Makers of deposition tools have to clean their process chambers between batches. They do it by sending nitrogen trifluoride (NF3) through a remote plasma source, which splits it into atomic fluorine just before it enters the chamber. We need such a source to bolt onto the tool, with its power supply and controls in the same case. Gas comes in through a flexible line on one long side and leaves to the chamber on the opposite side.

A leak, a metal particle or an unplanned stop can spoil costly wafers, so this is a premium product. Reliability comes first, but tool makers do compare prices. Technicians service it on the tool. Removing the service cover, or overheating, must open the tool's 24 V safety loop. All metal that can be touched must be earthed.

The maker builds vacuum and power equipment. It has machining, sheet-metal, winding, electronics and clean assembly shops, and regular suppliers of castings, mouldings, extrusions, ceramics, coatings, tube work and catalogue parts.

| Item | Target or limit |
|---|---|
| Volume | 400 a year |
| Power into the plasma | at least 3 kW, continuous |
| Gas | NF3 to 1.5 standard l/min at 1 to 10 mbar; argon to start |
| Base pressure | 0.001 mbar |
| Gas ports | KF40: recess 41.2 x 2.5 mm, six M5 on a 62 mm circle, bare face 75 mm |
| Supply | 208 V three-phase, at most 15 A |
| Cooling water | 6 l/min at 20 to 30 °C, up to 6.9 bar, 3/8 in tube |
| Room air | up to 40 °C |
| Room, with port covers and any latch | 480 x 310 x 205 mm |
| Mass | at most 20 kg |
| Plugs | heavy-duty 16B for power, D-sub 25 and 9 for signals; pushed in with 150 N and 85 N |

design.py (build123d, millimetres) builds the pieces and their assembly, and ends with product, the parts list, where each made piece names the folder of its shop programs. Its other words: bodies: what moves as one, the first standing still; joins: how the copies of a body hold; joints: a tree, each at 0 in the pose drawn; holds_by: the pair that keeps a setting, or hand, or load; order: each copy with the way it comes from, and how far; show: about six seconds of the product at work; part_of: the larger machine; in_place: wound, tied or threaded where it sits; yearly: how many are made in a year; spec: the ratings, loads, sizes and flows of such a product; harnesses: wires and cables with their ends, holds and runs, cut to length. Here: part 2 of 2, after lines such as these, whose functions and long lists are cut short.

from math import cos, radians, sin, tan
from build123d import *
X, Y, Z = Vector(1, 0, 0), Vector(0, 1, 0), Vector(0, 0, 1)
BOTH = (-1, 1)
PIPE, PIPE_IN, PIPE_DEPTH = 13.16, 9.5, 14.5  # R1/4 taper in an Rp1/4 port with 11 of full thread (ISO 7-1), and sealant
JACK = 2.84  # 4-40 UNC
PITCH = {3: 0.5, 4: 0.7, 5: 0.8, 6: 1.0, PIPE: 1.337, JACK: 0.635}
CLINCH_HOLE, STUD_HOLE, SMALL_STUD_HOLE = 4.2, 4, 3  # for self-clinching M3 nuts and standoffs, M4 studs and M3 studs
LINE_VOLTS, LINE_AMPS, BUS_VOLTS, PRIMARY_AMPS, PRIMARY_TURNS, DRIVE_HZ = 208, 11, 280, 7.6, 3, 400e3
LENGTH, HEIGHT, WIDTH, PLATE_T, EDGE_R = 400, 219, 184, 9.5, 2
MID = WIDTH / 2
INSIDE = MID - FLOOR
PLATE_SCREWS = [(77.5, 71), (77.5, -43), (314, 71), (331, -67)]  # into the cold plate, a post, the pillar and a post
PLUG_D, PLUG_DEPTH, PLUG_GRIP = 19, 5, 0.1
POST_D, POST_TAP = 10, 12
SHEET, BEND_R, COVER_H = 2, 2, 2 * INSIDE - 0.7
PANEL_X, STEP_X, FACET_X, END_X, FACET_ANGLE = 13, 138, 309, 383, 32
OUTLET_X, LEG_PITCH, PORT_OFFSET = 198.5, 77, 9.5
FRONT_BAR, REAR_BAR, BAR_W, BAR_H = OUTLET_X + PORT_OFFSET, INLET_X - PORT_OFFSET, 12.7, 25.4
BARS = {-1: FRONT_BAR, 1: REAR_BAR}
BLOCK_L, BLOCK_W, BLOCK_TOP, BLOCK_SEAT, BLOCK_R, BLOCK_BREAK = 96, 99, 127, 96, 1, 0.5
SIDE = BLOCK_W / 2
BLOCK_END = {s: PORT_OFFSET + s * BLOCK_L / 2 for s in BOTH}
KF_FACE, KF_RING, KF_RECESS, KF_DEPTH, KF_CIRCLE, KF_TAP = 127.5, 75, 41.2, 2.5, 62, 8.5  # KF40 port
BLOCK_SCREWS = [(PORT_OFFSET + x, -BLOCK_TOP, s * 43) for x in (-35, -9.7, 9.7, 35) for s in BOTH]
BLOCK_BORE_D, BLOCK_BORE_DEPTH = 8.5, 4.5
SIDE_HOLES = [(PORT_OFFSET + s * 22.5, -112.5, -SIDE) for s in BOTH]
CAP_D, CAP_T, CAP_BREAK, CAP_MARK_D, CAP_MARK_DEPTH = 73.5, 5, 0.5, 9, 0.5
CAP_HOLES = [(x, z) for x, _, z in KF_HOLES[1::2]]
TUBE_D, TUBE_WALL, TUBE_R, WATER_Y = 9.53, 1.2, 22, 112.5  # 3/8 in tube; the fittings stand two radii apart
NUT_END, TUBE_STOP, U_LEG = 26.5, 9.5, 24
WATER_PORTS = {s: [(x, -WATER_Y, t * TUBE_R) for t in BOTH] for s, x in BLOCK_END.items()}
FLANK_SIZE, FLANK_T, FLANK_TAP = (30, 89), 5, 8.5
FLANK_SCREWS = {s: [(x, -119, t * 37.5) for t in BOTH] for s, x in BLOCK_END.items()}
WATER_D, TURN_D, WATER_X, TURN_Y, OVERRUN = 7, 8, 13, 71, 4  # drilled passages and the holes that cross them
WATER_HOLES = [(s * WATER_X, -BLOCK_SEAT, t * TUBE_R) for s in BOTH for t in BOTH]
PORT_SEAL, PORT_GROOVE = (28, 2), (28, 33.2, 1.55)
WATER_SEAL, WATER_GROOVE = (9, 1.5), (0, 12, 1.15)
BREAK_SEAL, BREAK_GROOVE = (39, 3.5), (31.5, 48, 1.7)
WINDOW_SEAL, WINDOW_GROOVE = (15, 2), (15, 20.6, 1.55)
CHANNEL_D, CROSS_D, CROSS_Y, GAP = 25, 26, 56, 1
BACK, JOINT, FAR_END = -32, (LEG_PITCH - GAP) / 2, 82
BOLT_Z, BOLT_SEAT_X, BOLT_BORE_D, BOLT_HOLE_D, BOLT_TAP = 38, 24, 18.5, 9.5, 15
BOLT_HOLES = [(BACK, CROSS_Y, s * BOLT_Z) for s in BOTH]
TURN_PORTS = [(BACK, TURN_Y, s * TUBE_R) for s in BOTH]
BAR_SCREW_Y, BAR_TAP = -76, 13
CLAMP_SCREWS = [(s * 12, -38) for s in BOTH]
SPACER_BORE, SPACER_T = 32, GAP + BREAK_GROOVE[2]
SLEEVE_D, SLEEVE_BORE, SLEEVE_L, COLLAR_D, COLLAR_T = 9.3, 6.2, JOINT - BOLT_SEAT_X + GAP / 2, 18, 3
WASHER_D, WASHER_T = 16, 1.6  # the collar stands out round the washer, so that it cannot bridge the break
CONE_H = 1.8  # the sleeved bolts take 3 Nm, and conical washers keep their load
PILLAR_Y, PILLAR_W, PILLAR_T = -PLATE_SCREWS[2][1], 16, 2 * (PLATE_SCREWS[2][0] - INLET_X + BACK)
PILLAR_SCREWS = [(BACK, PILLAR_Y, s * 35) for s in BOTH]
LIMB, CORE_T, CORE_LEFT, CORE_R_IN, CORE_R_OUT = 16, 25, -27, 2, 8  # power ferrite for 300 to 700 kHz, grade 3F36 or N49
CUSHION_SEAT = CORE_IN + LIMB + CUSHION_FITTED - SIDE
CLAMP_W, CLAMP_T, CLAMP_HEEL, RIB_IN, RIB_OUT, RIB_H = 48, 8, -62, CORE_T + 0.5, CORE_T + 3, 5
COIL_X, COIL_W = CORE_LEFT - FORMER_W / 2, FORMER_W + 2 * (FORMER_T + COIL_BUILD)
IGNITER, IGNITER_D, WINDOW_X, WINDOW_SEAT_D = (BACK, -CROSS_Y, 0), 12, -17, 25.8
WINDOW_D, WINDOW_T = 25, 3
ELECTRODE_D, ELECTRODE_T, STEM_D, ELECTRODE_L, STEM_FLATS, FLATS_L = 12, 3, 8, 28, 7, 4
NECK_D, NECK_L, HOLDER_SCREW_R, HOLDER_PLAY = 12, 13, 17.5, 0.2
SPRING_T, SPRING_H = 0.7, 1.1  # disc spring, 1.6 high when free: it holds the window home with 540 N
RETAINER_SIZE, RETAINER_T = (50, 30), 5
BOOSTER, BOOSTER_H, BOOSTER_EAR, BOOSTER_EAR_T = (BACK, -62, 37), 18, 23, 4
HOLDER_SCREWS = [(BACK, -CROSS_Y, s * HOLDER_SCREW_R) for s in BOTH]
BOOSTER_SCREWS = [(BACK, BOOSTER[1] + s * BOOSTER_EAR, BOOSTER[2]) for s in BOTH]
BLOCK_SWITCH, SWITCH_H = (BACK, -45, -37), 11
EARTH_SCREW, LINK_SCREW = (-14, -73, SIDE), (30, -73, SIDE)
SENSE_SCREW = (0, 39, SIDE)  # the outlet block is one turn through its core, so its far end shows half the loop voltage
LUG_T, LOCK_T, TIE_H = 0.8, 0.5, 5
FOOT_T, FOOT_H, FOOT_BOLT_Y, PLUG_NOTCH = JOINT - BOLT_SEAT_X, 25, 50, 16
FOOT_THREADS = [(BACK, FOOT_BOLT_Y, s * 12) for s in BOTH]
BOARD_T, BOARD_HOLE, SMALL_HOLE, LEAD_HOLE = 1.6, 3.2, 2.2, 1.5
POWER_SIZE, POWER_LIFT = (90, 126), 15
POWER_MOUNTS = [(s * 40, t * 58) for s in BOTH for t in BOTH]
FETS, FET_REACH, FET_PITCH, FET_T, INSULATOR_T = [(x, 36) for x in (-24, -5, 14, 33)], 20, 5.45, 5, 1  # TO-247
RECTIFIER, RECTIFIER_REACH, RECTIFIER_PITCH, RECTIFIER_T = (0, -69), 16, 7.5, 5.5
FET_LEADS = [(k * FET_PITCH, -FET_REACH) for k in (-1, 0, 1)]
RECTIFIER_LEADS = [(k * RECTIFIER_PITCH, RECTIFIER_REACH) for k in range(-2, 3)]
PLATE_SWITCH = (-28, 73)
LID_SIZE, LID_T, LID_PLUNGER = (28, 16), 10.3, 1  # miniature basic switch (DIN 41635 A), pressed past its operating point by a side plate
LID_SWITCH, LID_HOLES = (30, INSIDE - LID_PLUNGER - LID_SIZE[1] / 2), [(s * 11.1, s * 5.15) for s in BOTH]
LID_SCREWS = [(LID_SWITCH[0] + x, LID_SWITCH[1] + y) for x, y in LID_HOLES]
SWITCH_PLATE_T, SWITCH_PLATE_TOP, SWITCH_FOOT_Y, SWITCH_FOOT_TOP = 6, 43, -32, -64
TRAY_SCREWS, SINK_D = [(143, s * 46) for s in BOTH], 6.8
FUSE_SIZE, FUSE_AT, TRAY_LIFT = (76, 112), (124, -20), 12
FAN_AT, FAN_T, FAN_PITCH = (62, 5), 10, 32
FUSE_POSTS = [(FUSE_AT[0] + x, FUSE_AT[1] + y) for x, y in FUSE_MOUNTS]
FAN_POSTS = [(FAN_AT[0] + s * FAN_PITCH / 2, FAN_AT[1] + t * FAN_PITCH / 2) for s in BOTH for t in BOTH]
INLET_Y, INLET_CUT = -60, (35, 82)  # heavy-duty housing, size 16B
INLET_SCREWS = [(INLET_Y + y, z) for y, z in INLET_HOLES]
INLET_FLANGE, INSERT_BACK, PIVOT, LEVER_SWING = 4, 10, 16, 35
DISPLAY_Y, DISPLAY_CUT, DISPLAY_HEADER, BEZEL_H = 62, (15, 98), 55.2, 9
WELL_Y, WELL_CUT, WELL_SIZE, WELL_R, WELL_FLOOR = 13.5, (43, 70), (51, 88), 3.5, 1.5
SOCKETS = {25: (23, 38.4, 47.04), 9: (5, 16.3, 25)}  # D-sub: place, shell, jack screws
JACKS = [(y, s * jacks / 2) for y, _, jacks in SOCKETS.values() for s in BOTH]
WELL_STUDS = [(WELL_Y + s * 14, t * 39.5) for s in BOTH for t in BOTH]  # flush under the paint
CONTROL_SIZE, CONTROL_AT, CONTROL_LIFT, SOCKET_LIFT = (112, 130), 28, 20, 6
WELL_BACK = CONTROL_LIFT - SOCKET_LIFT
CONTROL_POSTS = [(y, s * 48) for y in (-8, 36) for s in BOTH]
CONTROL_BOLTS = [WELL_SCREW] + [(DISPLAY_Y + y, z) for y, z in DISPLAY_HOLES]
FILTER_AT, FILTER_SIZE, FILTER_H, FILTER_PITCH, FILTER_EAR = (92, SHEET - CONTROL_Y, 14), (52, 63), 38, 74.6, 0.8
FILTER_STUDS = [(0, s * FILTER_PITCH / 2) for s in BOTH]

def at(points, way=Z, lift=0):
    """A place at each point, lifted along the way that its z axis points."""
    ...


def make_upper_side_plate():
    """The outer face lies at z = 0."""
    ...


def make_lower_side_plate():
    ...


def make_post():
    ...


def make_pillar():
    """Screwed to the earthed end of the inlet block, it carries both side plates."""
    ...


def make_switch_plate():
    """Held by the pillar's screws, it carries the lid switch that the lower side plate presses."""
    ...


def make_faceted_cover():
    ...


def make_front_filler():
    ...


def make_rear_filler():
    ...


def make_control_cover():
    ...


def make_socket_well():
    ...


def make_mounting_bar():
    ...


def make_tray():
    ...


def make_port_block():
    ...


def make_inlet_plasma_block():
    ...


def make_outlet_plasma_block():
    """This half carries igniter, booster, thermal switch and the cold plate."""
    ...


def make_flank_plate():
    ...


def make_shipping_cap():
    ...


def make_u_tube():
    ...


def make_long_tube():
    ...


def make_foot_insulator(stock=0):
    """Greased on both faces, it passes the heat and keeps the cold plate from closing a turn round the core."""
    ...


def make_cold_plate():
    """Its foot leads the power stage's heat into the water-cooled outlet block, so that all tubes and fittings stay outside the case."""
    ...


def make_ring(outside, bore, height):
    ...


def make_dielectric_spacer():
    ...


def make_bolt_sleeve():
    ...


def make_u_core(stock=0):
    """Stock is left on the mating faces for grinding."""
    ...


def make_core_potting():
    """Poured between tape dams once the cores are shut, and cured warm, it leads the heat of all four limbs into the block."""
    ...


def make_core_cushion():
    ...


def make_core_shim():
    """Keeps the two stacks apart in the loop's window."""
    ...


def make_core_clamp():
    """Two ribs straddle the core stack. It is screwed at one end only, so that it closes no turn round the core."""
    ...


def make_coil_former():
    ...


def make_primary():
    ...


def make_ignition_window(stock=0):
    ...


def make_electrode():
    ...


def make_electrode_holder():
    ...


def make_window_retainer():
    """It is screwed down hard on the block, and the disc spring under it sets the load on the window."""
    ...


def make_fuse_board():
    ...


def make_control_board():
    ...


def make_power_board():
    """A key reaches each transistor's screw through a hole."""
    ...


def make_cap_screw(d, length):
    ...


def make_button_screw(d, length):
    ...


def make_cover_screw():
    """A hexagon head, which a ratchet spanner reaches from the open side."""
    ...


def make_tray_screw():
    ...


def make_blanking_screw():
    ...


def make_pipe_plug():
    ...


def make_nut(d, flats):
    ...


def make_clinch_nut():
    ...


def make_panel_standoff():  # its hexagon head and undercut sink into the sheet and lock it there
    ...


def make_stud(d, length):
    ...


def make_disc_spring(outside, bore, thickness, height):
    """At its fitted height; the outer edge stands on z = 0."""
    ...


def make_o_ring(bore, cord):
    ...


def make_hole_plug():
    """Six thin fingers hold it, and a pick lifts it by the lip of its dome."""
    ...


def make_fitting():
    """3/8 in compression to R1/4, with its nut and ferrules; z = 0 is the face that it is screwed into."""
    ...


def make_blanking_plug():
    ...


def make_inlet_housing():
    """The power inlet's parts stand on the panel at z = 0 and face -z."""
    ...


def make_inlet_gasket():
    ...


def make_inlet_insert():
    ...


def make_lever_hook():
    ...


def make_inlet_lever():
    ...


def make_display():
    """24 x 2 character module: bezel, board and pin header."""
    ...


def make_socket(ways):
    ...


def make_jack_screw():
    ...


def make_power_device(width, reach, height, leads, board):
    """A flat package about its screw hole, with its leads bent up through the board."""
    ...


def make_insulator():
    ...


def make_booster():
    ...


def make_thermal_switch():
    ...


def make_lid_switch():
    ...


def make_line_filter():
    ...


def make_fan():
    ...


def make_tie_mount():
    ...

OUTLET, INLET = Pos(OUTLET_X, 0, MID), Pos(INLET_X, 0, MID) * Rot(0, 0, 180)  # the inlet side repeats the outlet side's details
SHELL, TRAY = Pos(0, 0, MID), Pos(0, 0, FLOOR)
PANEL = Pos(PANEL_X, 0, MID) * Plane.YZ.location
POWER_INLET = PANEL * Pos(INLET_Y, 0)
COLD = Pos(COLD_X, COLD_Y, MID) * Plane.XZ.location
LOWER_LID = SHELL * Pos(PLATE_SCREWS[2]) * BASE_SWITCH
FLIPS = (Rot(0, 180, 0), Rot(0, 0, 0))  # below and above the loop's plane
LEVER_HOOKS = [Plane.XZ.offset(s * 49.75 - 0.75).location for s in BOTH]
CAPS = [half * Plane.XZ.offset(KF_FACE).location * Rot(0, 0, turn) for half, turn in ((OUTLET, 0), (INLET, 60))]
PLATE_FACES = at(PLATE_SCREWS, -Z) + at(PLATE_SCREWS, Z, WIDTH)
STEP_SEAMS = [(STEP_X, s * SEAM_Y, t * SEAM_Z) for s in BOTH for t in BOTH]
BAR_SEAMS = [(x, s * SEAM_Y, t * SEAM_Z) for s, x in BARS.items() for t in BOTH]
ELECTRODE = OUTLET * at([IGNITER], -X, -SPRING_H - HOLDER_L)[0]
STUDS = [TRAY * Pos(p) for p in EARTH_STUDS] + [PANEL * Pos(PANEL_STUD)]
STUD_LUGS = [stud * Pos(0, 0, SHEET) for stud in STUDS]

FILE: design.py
SCREW_LUGS = [ELECTRODE * Pos(0, 0, ELECTRODE_L), OUTLET * Pos(EARTH_SCREW), OUTLET * Pos(LINK_SCREW), INLET * Pos(LINK_SCREW), OUTLET * Pos(SENSE_SCREW)]
BOLT_SEATS = [half * place for half in (OUTLET, INLET) for place in at(BOLT_HOLES, -X, BACK - BOLT_SEAT_X)]
BOLT_SEATS += [OUTLET * place for place in at(FOOT_THREADS, -X, GAP + FOOT_T)]
FILTER = SHELL * at([FILTER_AT], Y)[0]


def on(frame, places, piece):
    return [frame * place * piece for place in places]


def halves(places, piece):
    """Copies on the outlet half, then the same on the inlet half."""
    return on(OUTLET, places, piece) + on(INLET, places, piece)


def flipped(places):
    return [flip * place for flip in FLIPS for place in places]


if __name__ == "__main__":
    assembly = Compound(children=[
        Pos() * make_lower_side_plate(),  # Lower side plate
        Pos(0, 0, WIDTH) * make_upper_side_plate(),  # Upper side plate
        *on(SHELL, at(PLATE_SCREWS[1::2]), make_post()),  # Post
        SHELL * Pos(PLATE_SCREWS[2]) * make_pillar(),  # Pillar
        SHELL * Pos(PLATE_SCREWS[2]) * make_switch_plate(),  # Switch plate
        *on(INLET, at(PILLAR_SCREWS, -X, PILLAR_T + SWITCH_PLATE_T), make_cap_screw(5, 30)),  # Pillar screw
        *on(Pos(), [place * Pos(0, 0, -PLUG_DEPTH) for place in PLATE_FACES], make_button_screw(5, 12)),  # Plate screw
        *on(Pos(), PLATE_FACES, make_hole_plug()),  # Hole plug
        SHELL * make_control_cover(),  # Control cover
        SHELL * make_faceted_cover(),  # Faceted cover
        SHELL * make_front_filler(),  # Front filler
        SHELL * make_rear_filler(),  # Rear filler
        *on(SHELL, at(STEP_SEAMS, X, SHEET), make_clinch_nut()),  # Clinch nut
        *on(SHELL, at(STEP_SEAMS, -X, SHEET), make_cover_screw()),  # Cover screw
        *halves([Pos(PORT_OFFSET, 0) * flip for flip in FLIPS], make_mounting_bar()),  # Mounting bar
        *halves([Pos(PORT_OFFSET, BAR_SCREW_Y) * flip * Pos(0, 0, INSIDE) for flip in FLIPS], make_cap_screw(5, 45)),  # Bar screw
        *on(SHELL, [place for s in BOTH for place in at(BAR_SEAMS, X * s, BAR_W / 2 + SHEET)], make_cover_screw()),  # Cover screw

        OUTLET * make_outlet_plasma_block(),  # Outlet plasma block
        INLET * make_inlet_plasma_block(),  # Inlet plasma block
        *halves(at([(JOINT + GAP, CROSS_Y, 0)], -X), make_dielectric_spacer()),  # Dielectric spacer
        *halves(at([(JOINT + GAP, CROSS_Y, 0)], -X, SPACER_T / 2), make_o_ring(*BREAK_SEAL)),  # Break seal
        *[seat * FLIPS[0] * make_bolt_sleeve() for seat in BOLT_SEATS],  # Bolt sleeve
        *halves(at(BOLT_HOLES, X, JOINT - BACK), make_ring(18, BOLT_HOLE_D, GAP)),  # Gap washer
        *[seat * Pos(0, 0, COLLAR_T) * make_ring(WASHER_D, 6.4, WASHER_T) for seat in BOLT_SEATS],  # Joint washer
        *[seat * Pos(0, 0, COLLAR_T + WASHER_T) * make_disc_spring(14, 6.4, 1.5, CONE_H) for seat in BOLT_SEATS],  # Conical washer
        *[seat * Pos(0, 0, COLLAR_T + WASHER_T + CONE_H) * make_cap_screw(6, 35) for seat in BOLT_SEATS],  # Joint bolt
        *halves([Rot(a, 0, 0) * Pos(0, s * CORE_T / 2) for a in (180, 0) for s in BOTH], make_u_core()),  # U-core
        *halves([Pos()], make_core_potting()),  # Core potting
        *halves(flipped([Pos(0, 0, SIDE + CUSHION_SEAT)]), make_core_cushion()),  # Core cushion
        OUTLET * Pos(LEG_PITCH / 2, 0) * make_core_shim(),  # Core shim
        *halves(flipped([Pos(0, 0, SIDE)]), make_core_clamp()),  # Core clamp
        *halves(flipped(at(CLAMP_SCREWS, Z, SIDE + CLAMP_T)), make_cap_screw(4, 16)),  # Clamp screw
        *halves([Pos(COIL_X, 0)], make_coil_former()),  # Coil former
        *halves([Pos(COIL_X, 0)], make_primary()),  # Primary
        *halves([Pos(0, 0, SIDE + CLAMP_T)], make_tie_mount()),  # Tie mount
        *on(OUTLET, at([IGNITER], -X, BACK - WINDOW_X - WINDOW_GROOVE[2] / 2), make_o_ring(*WINDOW_SEAL)),  # Window seal
        *on(OUTLET, at([IGNITER], -X, BACK - WINDOW_X), make_ignition_window()),  # Ignition window
        ELECTRODE * make_electrode(),  # Electrode
        *on(OUTLET, at([IGNITER], X, SPRING_H), make_electrode_holder()),  # Electrode holder
        *on(OUTLET, at([IGNITER], X), make_disc_spring(WINDOW_D, NECK_D + HOLDER_PLAY, SPRING_T, SPRING_H)),  # Disc spring
        *on(OUTLET, at([IGNITER], -X), make_window_retainer()),  # Window retainer
        *on(OUTLET, at(HOLDER_SCREWS, -X, RETAINER_T), make_button_screw(4, 12)),  # Retainer screw
        *on(OUTLET, at([BOOSTER], -X), make_booster()),  # Booster
        *on(OUTLET, at(BOOSTER_SCREWS, -X, BOOSTER_EAR_T), make_cap_screw(3, 12)),  # Device screw
        *halves(at([BLOCK_SWITCH], -X), make_thermal_switch()),  # Thermal switch

        *halves([Pos()], make_port_block()),  # Port block
        *halves(at([(0, -BLOCK_SEAT, 0)], -Y, PORT_GROOVE[2] / 2), make_o_ring(*PORT_SEAL)),  # Port seal
        *halves(at(WATER_HOLES, -Y, WATER_GROOVE[2] / 2), make_o_ring(*WATER_SEAL)),  # Water seal
        *halves(at(BLOCK_SCREWS, -Y, -BLOCK_BORE_DEPTH), make_cap_screw(4, 35)),  # Block screw
        *halves(at(SIDE_HOLES, -Z), make_blanking_screw()),  # Blanking screw
        *on(Pos(), CAPS, make_shipping_cap()),  # Shipping cap
        *on(Pos(), [cap * place for cap in CAPS for place in at(CAP_HOLES, Z, CAP_T)], make_ring(10, 5.3, 1)),  # Cap washer
        *on(Pos(), [cap * place for cap in CAPS for place in at(CAP_HOLES, Z, CAP_T + 1)], make_cap_screw(5, 12)),  # Cap screw
        *halves([Plane.YZ.offset(x + s * FLANK_T / 2).location for s, x in BLOCK_END.items()], make_flank_plate()),  # Flank plate
        *halves([place for s in BOTH for place in at(FLANK_SCREWS[s], X * s, FLANK_T)], make_button_screw(4, 12)),  # Flank screw
        *halves([place for s in BOTH for place in at(WATER_PORTS[s], X * s)], make_fitting()),  # Fitting
        *on(OUTLET, at(WATER_PORTS[1][:1], X), make_blanking_plug()),  # Blanking plug
        *on(INLET, at(WATER_PORTS[-1][:1], -X), make_blanking_plug()),  # Blanking plug
        *on(SHELL, at([(x - BLOCK_L / 2 - TUBE_STOP - U_LEG, s * WATER_Y) for s, x in BARS.items()], -Y), make_u_tube()),  # U-tube
        Pos(0, 0, MID + TUBE_R) * make_long_tube(),  # Long tube
        *halves(at(TURN_PORTS, -X), make_pipe_plug()),  # Pipe plug

        COLD * make_cold_plate(),  # Cold plate
        COLD * make_foot_insulator(),  # Foot insulator
        *on(COLD, at(FETS), make_insulator()),  # Insulator
        *on(COLD, at(FETS, Z, INSULATOR_T), make_power_device(16, (-15, 6), FET_T, FET_LEADS, POWER_LIFT - INSULATOR_T)),  # Transistor
        COLD * Pos(RECTIFIER) * make_power_device(35, (-12.5, 12.5), RECTIFIER_T, RECTIFIER_LEADS, POWER_LIFT),  # Rectifier
        *on(COLD, at(FETS, Z, INSULATOR_T + FET_T) + at([RECTIFIER], Z, RECTIFIER_T), make_cap_screw(3, 12)),  # Device screw
        COLD * Pos(PLATE_SWITCH) * make_thermal_switch(),  # Plate thermal switch
        COLD * Pos(LID_SWITCH) * make_lid_switch(),  # Lid switch
        *on(COLD, at(LID_SCREWS, Z, LID_T), make_cap_screw(3, 16)),  # Switch screw
        LOWER_LID * make_lid_switch(),  # Lid switch
        *on(LOWER_LID, at(LID_HOLES, Z, LID_T), make_cap_screw(3, 16)),  # Switch screw
        *on(COLD, at(POWER_MOUNTS), make_ring(6, 3.2, POWER_LIFT)),  # Long spacer
        COLD * Pos(0, 0, POWER_LIFT) * make_power_board(),  # Power board
        *on(COLD, at(POWER_MOUNTS, Z, POWER_LIFT + BOARD_T), make_cap_screw(3, 25)),  # Long screw

        TRAY * make_tray(),  # Tray
        *on(TRAY, at(TRAY_SCREWS, Z, SHEET), make_clinch_nut()),  # Clinch nut
        *on(Pos(), at(TRAY_SCREWS, -Z), make_tray_screw()),  # Tray screw
        *on(TRAY, at(FUSE_POSTS + FAN_POSTS), make_ring(CLINCH_HOLE, 3, TRAY_LIFT)),  # Tray standoff
        TRAY * Pos(*FUSE_AT, TRAY_LIFT) * make_fuse_board(),  # Fuse board
        *on(TRAY, at(FUSE_POSTS, Z, TRAY_LIFT + BOARD_T), make_button_screw(3, 6)),  # Board screw
        TRAY * Pos(*FAN_AT, TRAY_LIFT) * make_fan(),  # Fan
        *on(TRAY, at(FAN_POSTS, Z, TRAY_LIFT + FAN_T), make_cap_screw(3, 16)),  # Fan screw
        *on(Pos(), STUDS, make_stud(STUD_HOLE, 8)),  # Earth stud
        *on(Pos(), [lug * Pos(0, 0, LUG_T) for lug in SCREW_LUGS + STUD_LUGS], make_ring(8, 4.3, LOCK_T)),  # Lock washer
        *on(Pos(), [lug * Pos(0, 0, LUG_T + LOCK_T) for lug in STUD_LUGS], make_nut(4, 7)),  # Earth nut
        *on(Pos(), [lug * Pos(0, 0, LUG_T + LOCK_T) for lug in SCREW_LUGS], make_button_screw(4, 8)),  # Terminal screw
        FILTER * make_line_filter(),  # Line filter
        *on(FILTER, at(FILTER_STUDS), make_stud(4, 6)),  # Filter stud
        *on(FILTER, at(FILTER_STUDS, Z, FILTER_EAR), make_ring(8, 4.3, LOCK_T)),  # Lock washer
        *on(FILTER, at(FILTER_STUDS, Z, FILTER_EAR + LOCK_T), make_nut(4, 7)),  # Earth nut

        POWER_INLET * make_inlet_housing(),  # Inlet housing
        POWER_INLET * make_inlet_gasket(),  # Inlet gasket
        POWER_INLET * make_inlet_insert(),  # Inlet insert
        POWER_INLET * make_inlet_lever(),  # Inlet lever
        *on(POWER_INLET, LEVER_HOOKS, make_lever_hook()),  # Lever hook
        *on(PANEL, at(INLET_SCREWS, -Z, INLET_FLANGE), make_nut(4, 7)),  # Inlet nut
        *on(PANEL, at(INLET_SCREWS, Z, SHEET), make_button_screw(4, 10)),  # Inlet screw
        *on(PANEL, at(CONTROL_POSTS), make_panel_standoff()),  # Panel standoff
        PANEL * Pos(CONTROL_AT, 0, CONTROL_LIFT) * make_control_board(),  # Control board
        *on(PANEL, at(CONTROL_POSTS, Z, CONTROL_LIFT + BOARD_T), make_button_screw(3, 6)),  # Board screw
        PANEL * Pos(DISPLAY_Y, 0) * make_display(),  # Display
        PANEL * make_socket_well(),  # Socket well
        *on(PANEL, at(WELL_STUDS), make_stud(SMALL_STUD_HOLE, 18)),  # Well stud
        *on(PANEL, at(WELL_STUDS, Z, WELL_BACK), make_ring(6, 3.2, LOCK_T)),  # Well washer
        *on(PANEL, at(WELL_STUDS, Z, WELL_BACK + LOCK_T), make_nut(3, 5.5)),  # Well nut
        PANEL * Pos(SOCKETS[25][0], 0, WELL_BACK) * make_socket(25),  # Interface socket
        PANEL * Pos(SOCKETS[9][0], 0, WELL_BACK) * make_socket(9),  # Service socket
        *on(PANEL, at(JACKS, -Z, WELL_FLOOR - WELL_BACK), make_jack_screw()),  # Jack screw
        *on(PANEL, at(CONTROL_BOLTS, Z, WELL_BACK), make_ring(4, SMALL_HOLE, SOCKET_LIFT)),  # Short spacer
        *on(PANEL, at(CONTROL_BOLTS, -Z, WELL_FLOOR - WELL_BACK), make_cap_screw(2, 12)),  # Panel screw
        *on(PANEL, at(CONTROL_BOLTS, Z, CONTROL_LIFT + BOARD_T), make_nut(2, 4)),  # Panel nut
    ])


# ---------------------------------------------------------------- product
def some(name, *numbers):
    return [f"{name}-{k}" for k in numbers]


def run(name, count, after=0):
    return some(name, *range(after + 1, after + count + 1))


def put(copies, way=None, travel=60):
    copies = [copies] if isinstance(copies, str) else copies
    return {"put": copies} if way is None else {"put": copies, "from": list(way), "travel": travel}


def seam_screws(after, way):
    """Two of the four go in through each open side."""
    return [{"put": run("Cover screw", 4, after)[k::2], "path": [list(way * 7), [0, 0, s * 40]]} for k, s in enumerate(BOTH)]


def bolt_steps(after, way):
    return [put(run(name, 2, after), way, 130) for name in ("Joint washer", "Conical washer", "Joint bolt")]


def half_steps(k):
    """Transformer, port block and bars of the outlet half (0) or the inlet half (1)."""
    x, y = X * (1 - 2 * k), Y * (1 - 2 * k)
    steps = [put(BLOCKS[k]), put(run("Pipe plug", 2, 2 * k), -x)]
    for j, way in (2 * k, -Z), (2 * k + 1, Z):
        steps += [put(f"@coil {k + 1}", Z, 80)] * (way == Z)
        steps += [put(copies, way, 80) for copies in (*run("U-core", 2, 2 * j), run("Core cushion", 1, j), run("Core clamp", 1, j),
                                                      run("Clamp screw", 2, 2 * j), run("Mounting bar", 1, j), run("Bar screw", 1, j))]
    steps += [{"put": run("Core potting", 1, k), "in_place": "poured"}]
    steps += [put(run("Tie mount", 1, k), Z), put(run("Port seal", 1, k) + run("Water seal", 4, 4 * k), -y),
              put(run("Port block", 1, k), -y), put(run("Block screw", 8, 8 * k), -y), put(run("Blanking screw", 2, 2 * k), -Z)]
    for j, way in (2 * k, -x), (2 * k + 1, x):
        steps += [put(run("Fitting", 2, 2 * j), way), put(run("Flank plate", 1, j), way), put(run("Flank screw", 2, 2 * j), way)]
    return steps + [put(run("Dielectric spacer", 1, k), x), put(run("Break seal", 1, k), x),
                    put(run("Bolt sleeve", 2, 2 * k), -x, 110), put(run("Gap washer", 2, 2 * k), x)]


AL, AL_SHEET = "aluminium 6061-T6", "aluminium 5052-H32"
BLACK, DYED, OLIVE = "#202123 paint", "#1c1d1f anodised aluminium", "#37352b anodised aluminium"
BLOCKS = ["Outlet plasma block-1", "Inlet plasma block-1"]
GAS_PATH = BLOCKS + ["Ignition window-1", "Window seal-1"] + [c for name in ("Port block", "Dielectric spacer", "Break seal", "Port seal") for c in run(name, 2)]
MADE = {  # coats are masked on threads, seal lands and under screws, lips and lugs, so that all touchable metal is earthed
    "Lower side plate": (AL, BLACK), "Upper side plate": (AL, BLACK), "Post": (AL, "aluminium"),
    "Control cover": (AL_SHEET, BLACK), "Faceted cover": (AL_SHEET, BLACK), "Front filler": (AL_SHEET, BLACK), "Rear filler": (AL_SHEET, BLACK),
    "Socket well": (AL, DYED), "Mounting bar": (AL, DYED), "Tray": (AL_SHEET, "aluminium"),
    "Port block": (AL, OLIVE), "Outlet plasma block": (AL, OLIVE), "Inlet plasma block": (AL, OLIVE),
    "Flank plate": (AL, DYED), "Shipping cap": ("acetal (POM)", "black plastic"),
    "U-tube": ("stainless steel 316", "stainless steel"), "Long tube": ("stainless steel 316", "stainless steel"),
    "Cold plate": (AL, "aluminium"), "Foot insulator": ("ceramic Al2O3", "white ceramic"), "Pillar": (AL, "aluminium"), "Switch plate": (AL, "aluminium"),
    "Dielectric spacer": ("ceramic Al2O3", "white ceramic"), "Bolt sleeve": ("PEEK", "#b8a888 plastic"),
    "U-core": ("ceramic ferrite MnZn", "dark grey ceramic"), "Core clamp": (AL, "aluminium"), "Window retainer": (AL, "aluminium"),
    "Core potting": ("silicone", "#8fa8c0 rubber"),  # soft and filled with alumina, 3 W/mK
    "Core shim": ("G10 laminate", "#b9c49a plastic"), "Core cushion": ("foam", "#a8553f rubber"),  # the foam is silicone sponge
    "Coil former": ("insulation winding", "#d8c890 plastic"), "Primary": ("copper winding", "copper"),
    "Ignition window": ("ceramic Al2O3", "white ceramic"), "Electrode": ("brass C360", "brass"), "Electrode holder": ("PEEK", "#b8a888 plastic"),
    "Fuse board": ("FR4", "green plastic"), "Power board": ("FR4", "green plastic"), "Control board": ("FR4", "green plastic"),
}
FASTENERS = {  # all but the terminals and the cap screws take thread locker
    "Plate screw": "ISO7380 M5x12", "Cover screw": "ISO4017 M3x6", "Board screw": "ISO7380 M3x6", "Panel screw": "ISO4762 M2x12",
    "Flank screw": "ISO7380 M4x12", "Inlet screw": "ISO7380 M4x10", "Terminal screw": "ISO7380 M4x8", "Tray screw": "ISO10642 M3x12",
    "Bar screw": "ISO4762 M5x45", "Joint bolt": "ISO4762 M6x35", "Clamp screw": "ISO4762 M4x16", "Block screw": "ISO4762 M4x35",
    "Cap screw": "ISO4762 M5x12", "Device screw": "ISO4762 M3x12", "Long screw": "ISO4762 M3x25",
    "Fan screw": "ISO4762 M3x16", "Blanking screw": "ISO4026 M6x8", "Pillar screw": "ISO4762 M5x30", "Retainer screw": "ISO7380 M4x12",
    "Switch screw": "ISO4762 M3x16", "Well nut": "ISO4032 M3", "Cap washer": "ISO7089 M5", "Earth nut": "ISO4032 M4", "Panel nut": "ISO4032 M2",
    "Clinch nut": "CLINCH M3", "Inlet nut": "ISO4032 M4", "Tray standoff": "STANDOFF M3x12", "Earth stud": "STUD M4x8",
}
SEALS = {"Break seal": (BREAK_SEAL, "FFKM"), "Port seal": (PORT_SEAL, "FFKM"), "Window seal": (WINDOW_SEAL, "FFKM"), "Water seal": (WATER_SEAL, "FKM")}
POWER_UNIT = "heavy-duty bulkhead connector 16B, single lever, 6 poles + PE, 35 A 400 V"


def bought(name, material, finish, grams, **more):
    return {"bought": name, "material": material, "finish": finish, "grams": grams, **more}


def thread(male, d, start, end, y=0):
    return {"male": male, "d": d, "pitch": PITCH[d], "from": [0, y, start], "to": [0, y, end]}


def d_sub(ways):
    threads = [thread(False, JACK, 0, SOCKET_LIFT, s * SOCKETS[ways][2] / 2) for s in BOTH]
    return bought(f"D-sub {ways} socket, upright, with 4-40 inserts", "steel", "zinc steel", 4 + ways / 3, threads=threads)


def spot(frame, point):
    return list((frame * Pos(point)).position)


def plug(board, ref):
    return {"board": f"{board} board-1", "ref": ref, "keyed": "numbered sleeve"}


def lead(copy, frame, point, out, **more):
    return {"on": copy, "by": "lead", "at": spot(frame, point), "out": list(out), **more}


def lug(copy, place, out):
    return lead(copy, place, (0, 0, 0), out, by="ring M4", row=list(place.z_axis.direction))


def post_tie(z, side=1):
    return {"tie": "Post-1", "at": [PLATE_SCREWS[1][0], PLATE_SCREWS[1][1] + side * (POST_D / 2 + 2.5), z], "along": list(Z)}


def wires(size, amps, **colours):
    """Wires from pin to like pin, as net and colour."""
    return [[net, f"a.{k}", f"b.{k}", f"{size} {colour}", amps] for k, (net, colour) in enumerate(colours.items(), 1)]


def harness(name, a, b, via, cores, after="Earth nut-4", **holds):
    return {"name": name, "after": after, "ends": {"a": a, "b": b}, "holds": holds, "runs": [["a", *via, "b"]], "wires": cores}


# Wiring
SIGNAL, POWER, LOOP_AMPS = "AWG24", "AWG14 PTFE", 0.25
FILTER_LEADS = [(s * FILTER_SIZE[0] / 2, 0, FILTER_H / 2) for s in BOTH]
EARTH = wires(POWER, 0, PE="green-yellow")
COIL_LEADS, CLAMP_TIE = (COIL_X - COIL_W / 2, 0, 0), (0, 0, SIDE + CLAMP_T + TIE_H + 2.5)
HARNESSES = [
    harness("Mains", lead("Inlet insert-1", POWER_INLET, (-6.5, 0, INSERT_BACK), X, by="ferrule", row=list(Z), pitch=21),
            lead("Line filter-1", FILTER, FILTER_LEADS[0], -X, row=list(Z), pitch=12), [55],
            wires(POWER, LINE_AMPS, IN1="brown", IN2="black", IN3="grey"), "Earth nut-6"),
    harness("Filter", lead("Line filter-1", FILTER, FILTER_LEADS[1], X, row=list(Z), pitch=12), plug("Fuse", "J1"), [78],
            wires(POWER, LINE_AMPS, L1="brown", L2="black", L3="grey")),
    harness("Earth", lead("Inlet insert-1", POWER_INLET, (8, -35, INSERT_BACK), X, by="ferrule"),
            lug("Earth stud-1", STUD_LUGS[0], -X), [80, [40, -50, 42], [32, -52, 22]], EARTH, "@source"),
    harness("Cover earth", lug("Earth stud-2", STUD_LUGS[1], -X), lug("Earth stud-4", STUD_LUGS[3], -Z), [50, [26, -70, 16]], EARTH, "@source"),
    harness("Outlet earth", lug("Earth stud-3", STUD_LUGS[2], -Y), lug(BLOCKS[0], SCREW_LUGS[1], -X),
            [150, [76, -88, 24], [77, -54, 70], "t", 115, [110, -64, 152]], EARTH, "@source", t=post_tie(120, -1)),
    harness("Inlet earth", lug(BLOCKS[0], SCREW_LUGS[2], Y), lug(BLOCKS[1], SCREW_LUGS[3], -Y), [130, [237, 0, 146]], EARTH, "@source"),
    harness("Link", plug("Fuse", "J2"), plug("Power", "J1"), [90, [106, -6, 78], [93, -16, 66]],
            wires(POWER, LINE_AMPS, AC1="brown", AC2="black", AC3="grey")),
    # The litz ends are tinned in a solder pot, and the leads are soldered to them under sleeves, with the start of each winding on pin 1
    harness("Outlet primary", lead("Primary-1", OUTLET, COIL_LEADS, -X, by="solder"), plug("Power", "J3"), [85, [122, -6, 115]],
            wires(POWER, PRIMARY_AMPS, RF="white", RETURN="blue")),
    harness("Inlet primary", lead("Primary-2", INLET, COIL_LEADS, X, by="solder"), plug("Power", "J2"),
            [125, [342, 0, 125], "t2", 80, "t1", 145, [112, -22, 154]], wires(POWER, PRIMARY_AMPS, RF="white", RETURN="blue"),
            **{f"t{k}": {"tie": f"Tie mount-{k}", "at": spot(half, CLAMP_TIE), "along": list(X)} for k, half in ((1, OUTLET), (2, INLET))}),
    harness("Drive", plug("Control", "J4"), plug("Power", "J4"), [75], wires(SIGNAL, 0.6, GA="yellow", GB="green", CTA="white", CTB="black")),
    harness("Fan", lead("Fan-1", TRAY, (FAN_AT[0] + 8, FAN_AT[1] - 20, TRAY_LIFT + FAN_T / 2), -Y), plug("Control", "J1"), [45],
            wires(SIGNAL, 0.1, **{"+12V": "red", "GND": "black"})),
    harness("Supply", plug("Fuse", "J3"), plug("Control", "J2"), [130, [135, 5, 56], [92, -30, 42], "t", 50],
            wires(SIGNAL, 0.6, **{"+12V": "red", "GND": "black", "LINE": "white"}), t=post_tie(56)),
    # Both blocks' cut-outs and the lower lid switch are in series on one plug; their leads are soldered to the inlet cut-out's under sleeves
    {"name": "Block cut-out", "after": "Earth nut-4",
     "ends": {"a": lead("Thermal switch-1", OUTLET, Vector(BLOCK_SWITCH) - X * SWITCH_H, -X), "b": plug("Control", "J3"),
              "c": lead("Thermal switch-2", INLET, Vector(BLOCK_SWITCH) - X * SWITCH_H, X, by="solder"),
              "d": lead("Lid switch-2", LOWER_LID, (-LID_SIZE[0] / 2, 0, LID_T / 2), Y)},
     "holds": {"t": post_tie(86),
               "p": {"tie": "Pillar-1", "at": [PLATE_SCREWS[2][0], PLATE_SCREWS[2][1] - PILLAR_W / 2 - 2.5, 145], "along": list(Z)},
               **{f"t{k}": {"tie": f"Tie mount-{k}", "at": spot(half, (0, y, CLAMP_TIE[2])), "along": list(X)}
                  for k, half, y in ((1, OUTLET, -4.5), (2, INLET, 4.5))}},
     "runs": [["a", 95, [100, -38, 66], "t", 55, "b"],
              ["c", 115, [334, 50, 100], "p", 112, [302, -8, 166], "t2", 80, "t1", 180, [125, -32, 158], [90, -32, 115], "t"],
              ["d", 158, [340, 74, 40], [338, 56, 110], "p"]],
     "wires": [["LID", "a.1", "b.1", f"{SIGNAL} orange", LOOP_AMPS], ["OUTLET", "a.2", "c.1", "AWG24 PTFE white", LOOP_AMPS],
               ["INLET", "c.2", "d.1", "AWG24 PTFE grey", LOOP_AMPS], ["COOL", "d.2", "b.2", "AWG24 PTFE violet", LOOP_AMPS]]},
    harness("Plate cut-out", lead("Plate thermal switch-1", COLD, (*PLATE_SWITCH, SWITCH_H), -Y), plug("Control", "J6"), [95],
            wires(SIGNAL, LOOP_AMPS, COOL="violet", SAFE="grey")),
    harness("Lid switch", lead("Lid switch-1", COLD, (LID_SWITCH[0] - LID_SIZE[0] / 2, LID_SWITCH[1], LID_T / 2), -X), plug("Control", "J10"),
            [90, [80, 40, 168]], wires(SIGNAL, LOOP_AMPS, **{"LOCK+": "red", "LID": "orange"})),
    harness("Loop voltage", lug(BLOCKS[0], SCREW_LUGS[4], -X), plug("Control", "J11"), [160, [130, -5, 166], "t", 50],
            wires("AWG24 PTFE", 0.01, TURN="white"), t=post_tie(156)),
    harness("Booster", lead("Booster-1", OUTLET, Vector(BOOSTER) + (-BOOSTER_H, 12, 0), -X), plug("Control", "J5"), [90, [95, -38, 146], "t", 50],
            wires("AWG22", 0.25, ARMED="red", SPARK="blue"), t=post_tie(130)),
    {**harness("Igniter", lead("Booster-1", OUTLET, Vector(BOOSTER) + (-BOOSTER_H, -12, 0), -X), lug("Electrode-1", SCREW_LUGS[0], -Y),
               [58, [140, -74, 110]], [], "Booster-1"),
     "cables": [{"kind": "1x0.34 silicone 10 kV cable", "d": 2.6, "from": "a", "to": "b", "cores": [["HV", "1", "1", "red", 0.01]]}]},
]
PIPE_THREAD = [thread(True, PIPE, 0, -PIPE_IN)]

product = {
    "name": "Remote plasma source",
    "yearly": 400,
    "part_of": "deposition tool",
    "pieces": {
        **{name: {"folder": name.lower().replace(" ", "_").replace("-", "_"), "material": material, "finish": finish}
           for name, (material, finish) in MADE.items()},
        **{name: {"bought": size, "material": "stainless steel 304", "finish": "stainless steel"} for name, size in FASTENERS.items()},
        **{name: {"bought": "ORING {}x{}".format(*size), "material": f"rubber {rubber}"} for name, (size, rubber) in SEALS.items()},
        "Panel standoff": bought("blind self-clinching standoff M3 x 20", "steel", BLACK, 1, threads=[thread(False, 3, CONTROL_LIFT, CONTROL_LIFT / 2)]),
        "Hole plug": bought("domed hole plug 19 with spring fingers", "PA6", "#202123 plastic", 1, flexible=True),
        "Fitting": bought("compression fitting 3/8 tube x R1/4 taper, 316", "stainless steel 316", "stainless steel", 45, threads=PIPE_THREAD),
        "Pipe plug": bought("socket pipe plug R1/4 taper, DIN 906, 316", "stainless steel 316", "stainless steel", 8, threads=PIPE_THREAD),
        "Blanking plug": bought("blanking plug for 3/8 compression fitting", "stainless steel 316", "stainless steel", 11),
        "Inlet housing": bought(POWER_UNIT, "aluminium A380", "#9a9d9c paint", 110),
        "Inlet gasket": bought(POWER_UNIT, "rubber NBR", "black rubber", 3),
        "Inlet insert": bought(POWER_UNIT, "PC V0", "#d6d2c0 plastic", 85),
        "Inlet lever": bought(POWER_UNIT, "PC V0", "black plastic", 18),
        "Lever hook": bought(POWER_UNIT, "stainless steel 304", "stainless steel", 8),
        "Display": bought("LCD module 24 x 2 with LED backlight, 5 V 0.3 W", "glass", "#6f7a2c plastic", 50),
        "Interface socket": d_sub(25),
        "Service socket": d_sub(9),
        "Jack screw": bought("D-sub jack screw 4-40", "steel", "zinc steel", 1, threads=[thread(True, JACK, 0, -6)]),
        "Transistor": bought("SiC cascode FET 650 V 85 A, gate +/-25 V, TO-247", "epoxy", "black plastic", 6),
        "Insulator": bought("alumina insulating washer TO-247, 1 mm", "ceramic Al2O3", "white ceramic", 2),
        "Rectifier": bought("three-phase bridge rectifier 800 V 40 A, isolated", "epoxy", "black plastic", 9),
        "Booster": bought("HV ignition module, 12 V 3 W in, 4 kV pulses, return through its base", "epoxy", "black plastic", 35),
        "Thermal switch": bought("thermal cut-out switch, opens at 70 C, M4 stud, with leads", "brass", "brass", 8, threads=[thread(True, 4, 0, -6)]),
        "Plate thermal switch": bought("thermal cut-out switch, opens at 90 C, M4 stud, with leads", "brass", "brass", 8, threads=[thread(True, 4, 0, -6)]),
        "Lid switch": bought("sealed miniature basic switch, pin plunger, normally open, 30 V 3 A, with leads", "PBT-GF30 V0", "black plastic", 9),
        "Line filter": bought("three-phase EMI filter 250 V 20 A, common-mode choke, X and Y capacitors, with leads", "steel", "zinc steel", 220),
        "Fan": bought("fan 40 x 10, 12 V 1 W", "PBT-GF30 V0", "black plastic", 15),
        "Tie mount": bought("adhesive cable tie mount 19 x 19", "PA6", "white plastic", 1),
        "Long spacer": bought("spacer 6 x 3.2 x 15", "aluminium", "aluminium", 0.5),
        "Short spacer": bought("spacer 4 x 2.2 x 6", "aluminium", "aluminium", 0.2),
        "Gap washer": bought("insulating washer 18 x 9.5 x 1", "PEEK", "#b8a888 plastic", 0.3),
        "Lock washer": bought("serrated lock washer M4, DIN 6798 A", "stainless steel 304", "stainless steel", 0.1),
        "Well washer": bought("serrated lock washer M3, DIN 6798 A", "stainless steel 304", "stainless steel", 0.1),
        "Joint washer": bought("plain washer M6, 16 x 6.4 x 1.6", "stainless steel 304", "stainless steel", 2.1),
        "Conical washer": bought("conical spring washer M6, DIN 6796, 2 high when free", "stainless spring steel 301", "stainless steel", 1.4),
        "Disc spring": bought("disc spring 25 x 12.2 x 0.7, DIN 2093 C, 1.6 high when free", "stainless spring steel 301", "stainless steel", 2),
        "Well stud": {"bought": "STUD M3x18", "material": "stainless steel 304", "finish": BLACK},
        "Filter stud": bought("capacitor-discharge weld stud M4 x 6, AlMg3", AL_SHEET, "aluminium", 0.2, threads=[thread(True, 4, 0, 6)]),
    },
    "bodies": {"frame": ["Lower side plate-1"], "lever": ["Inlet lever-1", *run("Lever hook", 2)]},
    "joins": [
        *[[plug, f"{'Lower' if k < 4 else 'Upper'} side plate-1", "press"] for k, plug in enumerate(run("Hole plug", 8))],
        # Nuts, standoffs and studs are clinched before the sheet is coated: it flows into their undercuts
        *[[nut, "Front filler-1", "press"] for nut in run("Clinch nut", 2)],
        *[[nut, "Rear filler-1", "press"] for nut in run("Clinch nut", 2, 2)],
        *[[part, "Tray-1", "press"] for part in run("Clinch nut", 2, 4) + run("Tray standoff", 8) + run("Earth stud", 3)],
        *[[part, "Control cover-1", "press"] for part in run("Panel standoff", 4) + run("Well stud", 4) + ["Earth stud-4"]],
        *[[stud, "Control cover-1", "weld"] for stud in run("Filter stud", 2)],
        *[[f"Fitting-{k}", tube, "crimp"] for k, tube in enumerate(  # the nut swages ferrules onto a tube or clamps a plug, and can be undone
            ["U-tube-1", "U-tube-1", "Blanking plug-1", "Long tube-1", "Blanking plug-2", "Long tube-1", "U-tube-2", "U-tube-2"], 1)],
        *[[f"Primary-{k}", f"Coil former-{k}", "glue"] for k in (1, 2)],  # varnish
        *[[f"U-core-{k}", f"U-core-{k + 2}", "glue"] for k in (1, 2, 5, 6)],  # a film of epoxy, cured under the clamps
        *[[potting, block, "glue"] for potting, block in zip(run("Core potting", 2), BLOCKS)],
        *[[cushion, clamp, "glue"] for cushion, clamp in zip(run("Core cushion", 4), run("Core clamp", 4))],  # self-adhesive
        *[["Core shim-1", core, "glue"] for core in run("U-core", 2)],
        *[[f"Coil former-{k}", f"U-core-{4 * k - 3}", "glue"] for k in (1, 2)],
        *[[f"Tie mount-{k}", f"Core clamp-{2 * k}", "glue"] for k in (1, 2)],
        *[[part, "Power board-1", "solder"] for part in run("Transistor", 4) + ["Rectifier-1"]],
        *[[part, "Control board-1", "solder"] for part in ("Display-1", "Interface socket-1", "Service socket-1")],
    ],

    # The lever stays by its own friction, and ends its swing over centre on the pegs of the tool's plug
    "joints": [{"name": "latch", "type": "hinge", "on": "frame", "moves": "lever", "at": [PANEL_X - PIVOT, INLET_Y, MID], "axis": [0, 0, -1],
                "range": [0, LEVER_SWING], "holds_by": ["Inlet lever-1", "Inlet housing-1"]}],
    "order": [
        *[{"group": f"coil {k}", "steps": [put(f"Coil former-{k}"), {"put": [f"Primary-{k}"], "in_place": "wound"}]} for k in (1, 2)],
        {"group": "inlet half", "steps": [
            *half_steps(1), put("Thermal switch-2", X), put("Pillar-1", X), put("Switch plate-1", X), put(run("Pillar screw", 2), X),
            put("Lid switch-2", X), put(run("Switch screw", 2, 2), X)]},
        {"group": "controls", "steps": [
            put("Control board-1"), put(["Interface socket-1", "Service socket-1"] + run("Short spacer", 4, 1), -X), put("Display-1", -X),
            put(run("Panel screw", 4, 1), -X), put(run("Panel nut", 4, 1), X)]},
        {"group": "panel", "steps": [
            put("Control cover-1"), put(run("Panel standoff", 4) + run("Well stud", 4) + ["Earth stud-4"], -X), put(run("Filter stud", 2), Y),
            put(["Inlet housing-1", "Inlet gasket-1", "Inlet insert-1", "Inlet lever-1"] + run("Lever hook", 2), -X),
            put(some("Inlet nut", 1, 3), -Z), put(some("Inlet nut", 2, 4), Z), put(run("Inlet screw", 4), X, 140),
            put("Socket well-1", X), put(run("Well washer", 4), X), put(run("Well nut", 4), X), put("Panel screw-1", -X), put("Short spacer-1", X),
            put("@controls", X, 40), put(run("Board screw", 4, 4) + ["Panel nut-1"], X, 140), put(run("Jack screw", 4), -X),
            put("Line filter-1", Y), put(run("Lock washer", 2, 9), Y), put(run("Earth nut", 2, 4), Y)]},
        *[{"group": name, "steps": [put(f"{name}-1"), put(run("Clinch nut", 2, k), X, 10)]} for k, name in ((0, "Front filler"), (2, "Rear filler"))],
        {"group": "source", "steps": [
            *half_steps(0), put("Core shim-1", X), put("@inlet half", X, 150),
            *bolt_steps(0, -X), *bolt_steps(2, X),
            *[put(copies, -X) for copies in ("Window seal-1", "Ignition window-1", "Electrode-1", "Electrode holder-1", "Disc spring-1",
                                             ["Window retainer-1", "Booster-1", "Thermal switch-1"], run("Retainer screw", 2) + run("Device screw", 2),
                                             "Lock washer-1", "Terminal screw-1", "Foot insulator-1", "Cold plate-1", run("Bolt sleeve", 2, 4))],
            *bolt_steps(4, -X),
            *[put(copies, -Y) for copies in (run("Insulator", 4) + ["Rectifier-1", "Plate thermal switch-1", "Lid switch-1"], run("Transistor", 4),
                                             run("Device screw", 5, 2) + run("Switch screw", 2) + run("Long spacer", 4), "Power board-1", run("Long screw", 4))],
            put("Faceted cover-1", X, 160), *seam_screws(8, X),
            put("@Front filler", -X, 60), put("@Rear filler", -X, 60), *seam_screws(4, -X),
            put(run("U-tube", 2), -X), put("Long tube-1", X, 140), put("@panel", -X, 140), *seam_screws(0, -X)]},
        {"group": "tray", "steps": [
            put("Tray-1"), put(run("Tray standoff", 8) + run("Earth stud", 3), -Z), put(run("Clinch nut", 2, 4), Z),
            put(["Fuse board-1", "Fan-1"], Z), put(run("Board screw", 4) + run("Fan screw", 4), Z)]},
        put("Lower side plate-1"), put("@tray", Z), put(run("Tray screw", 2), -Z), put(run("Post", 2), Z), put(some("Plate screw", 2, 4), -Z),
        put("@source", Z, 200), put(some("Plate screw", 1, 3), -Z),
        put(run("Lock washer", 7, 1), Z, 10), put(run("Terminal screw", 4, 1) + run("Earth nut", 3), Z, 10), put("Lock washer-9", X, 10), put("Earth nut-4", X, 10),
        put("Upper side plate-1", Z), put(run("Plate screw", 4, 4), Z),
        put(run("Hole plug", 4), -Z), put(run("Hole plug", 4, 4), Z), put(run("Blanking plug", 2), X),
        *[put(run(name, count, k * count), Y * s) for k, s in enumerate(BOTH) for name, count in (("Shipping cap", 1), ("Cap washer", 3), ("Cap screw", 3))],
    ],
    "harnesses": HARNESSES,
    "spec": {  # mbar is the base pressure and bar the water's; caps and blanking plugs come off for use
        "size": [431, 277, WIDTH], "grams": 16800, "volts": LINE_VOLTS, "watts": 3700, "range_c": [15, 70], "mbar": 1e-3, "bar": 6.9,
        "meets": ["NF3", "F2", "Ar plasma"],
        "vacuum": GAS_PATH, "wetted": GAS_PATH,
        "mates": [[f"Port block-{k}", "KF40 port", spot(half, (0, -KF_FACE, 0)), list(way)] for k, half, way in ((1, OUTLET, -Y), (2, INLET, Y))]
        + [["Fitting-3", "compression fitting 3/8"], ["Fitting-5", "compression fitting 3/8"], ["Inlet housing-1", "heavy-duty 16B"],
           ["Interface socket-1", "D-sub 25"], ["Service socket-1", "D-sub 9"]],
        "flows": [{"of": "water", "bar": 6.9, "bore": WATER_D - 1, "in": spot(OUTLET, WATER_PORTS[1][0]), "out": spot(INLET, WATER_PORTS[-1][0])},
                  {"of": "NF3 gas", "bar": 0, "bore": CHANNEL_D - 1, "in": spot(INLET, (0, -WATER_Y, 0)), "out": spot(OUTLET, (0, -WATER_Y, 0))}],
        "loads": [{"in": tube, "bar": 6.9} for tube in ("U-tube-1", "Long tube-1")]
        + [{"on": socket, "newtons": push, "way": list(X)} for socket, push in (("Inlet housing-1", 150), ("Interface socket-1", 85))],
    },
    "show": [{"move": {"latch": LEVER_SWING}, "seconds": 1.5}, {"light": True, "seconds": 3},
             {"light": False, "seconds": 0.5}, {"move": {"latch": 0}, "seconds": 1}],
}
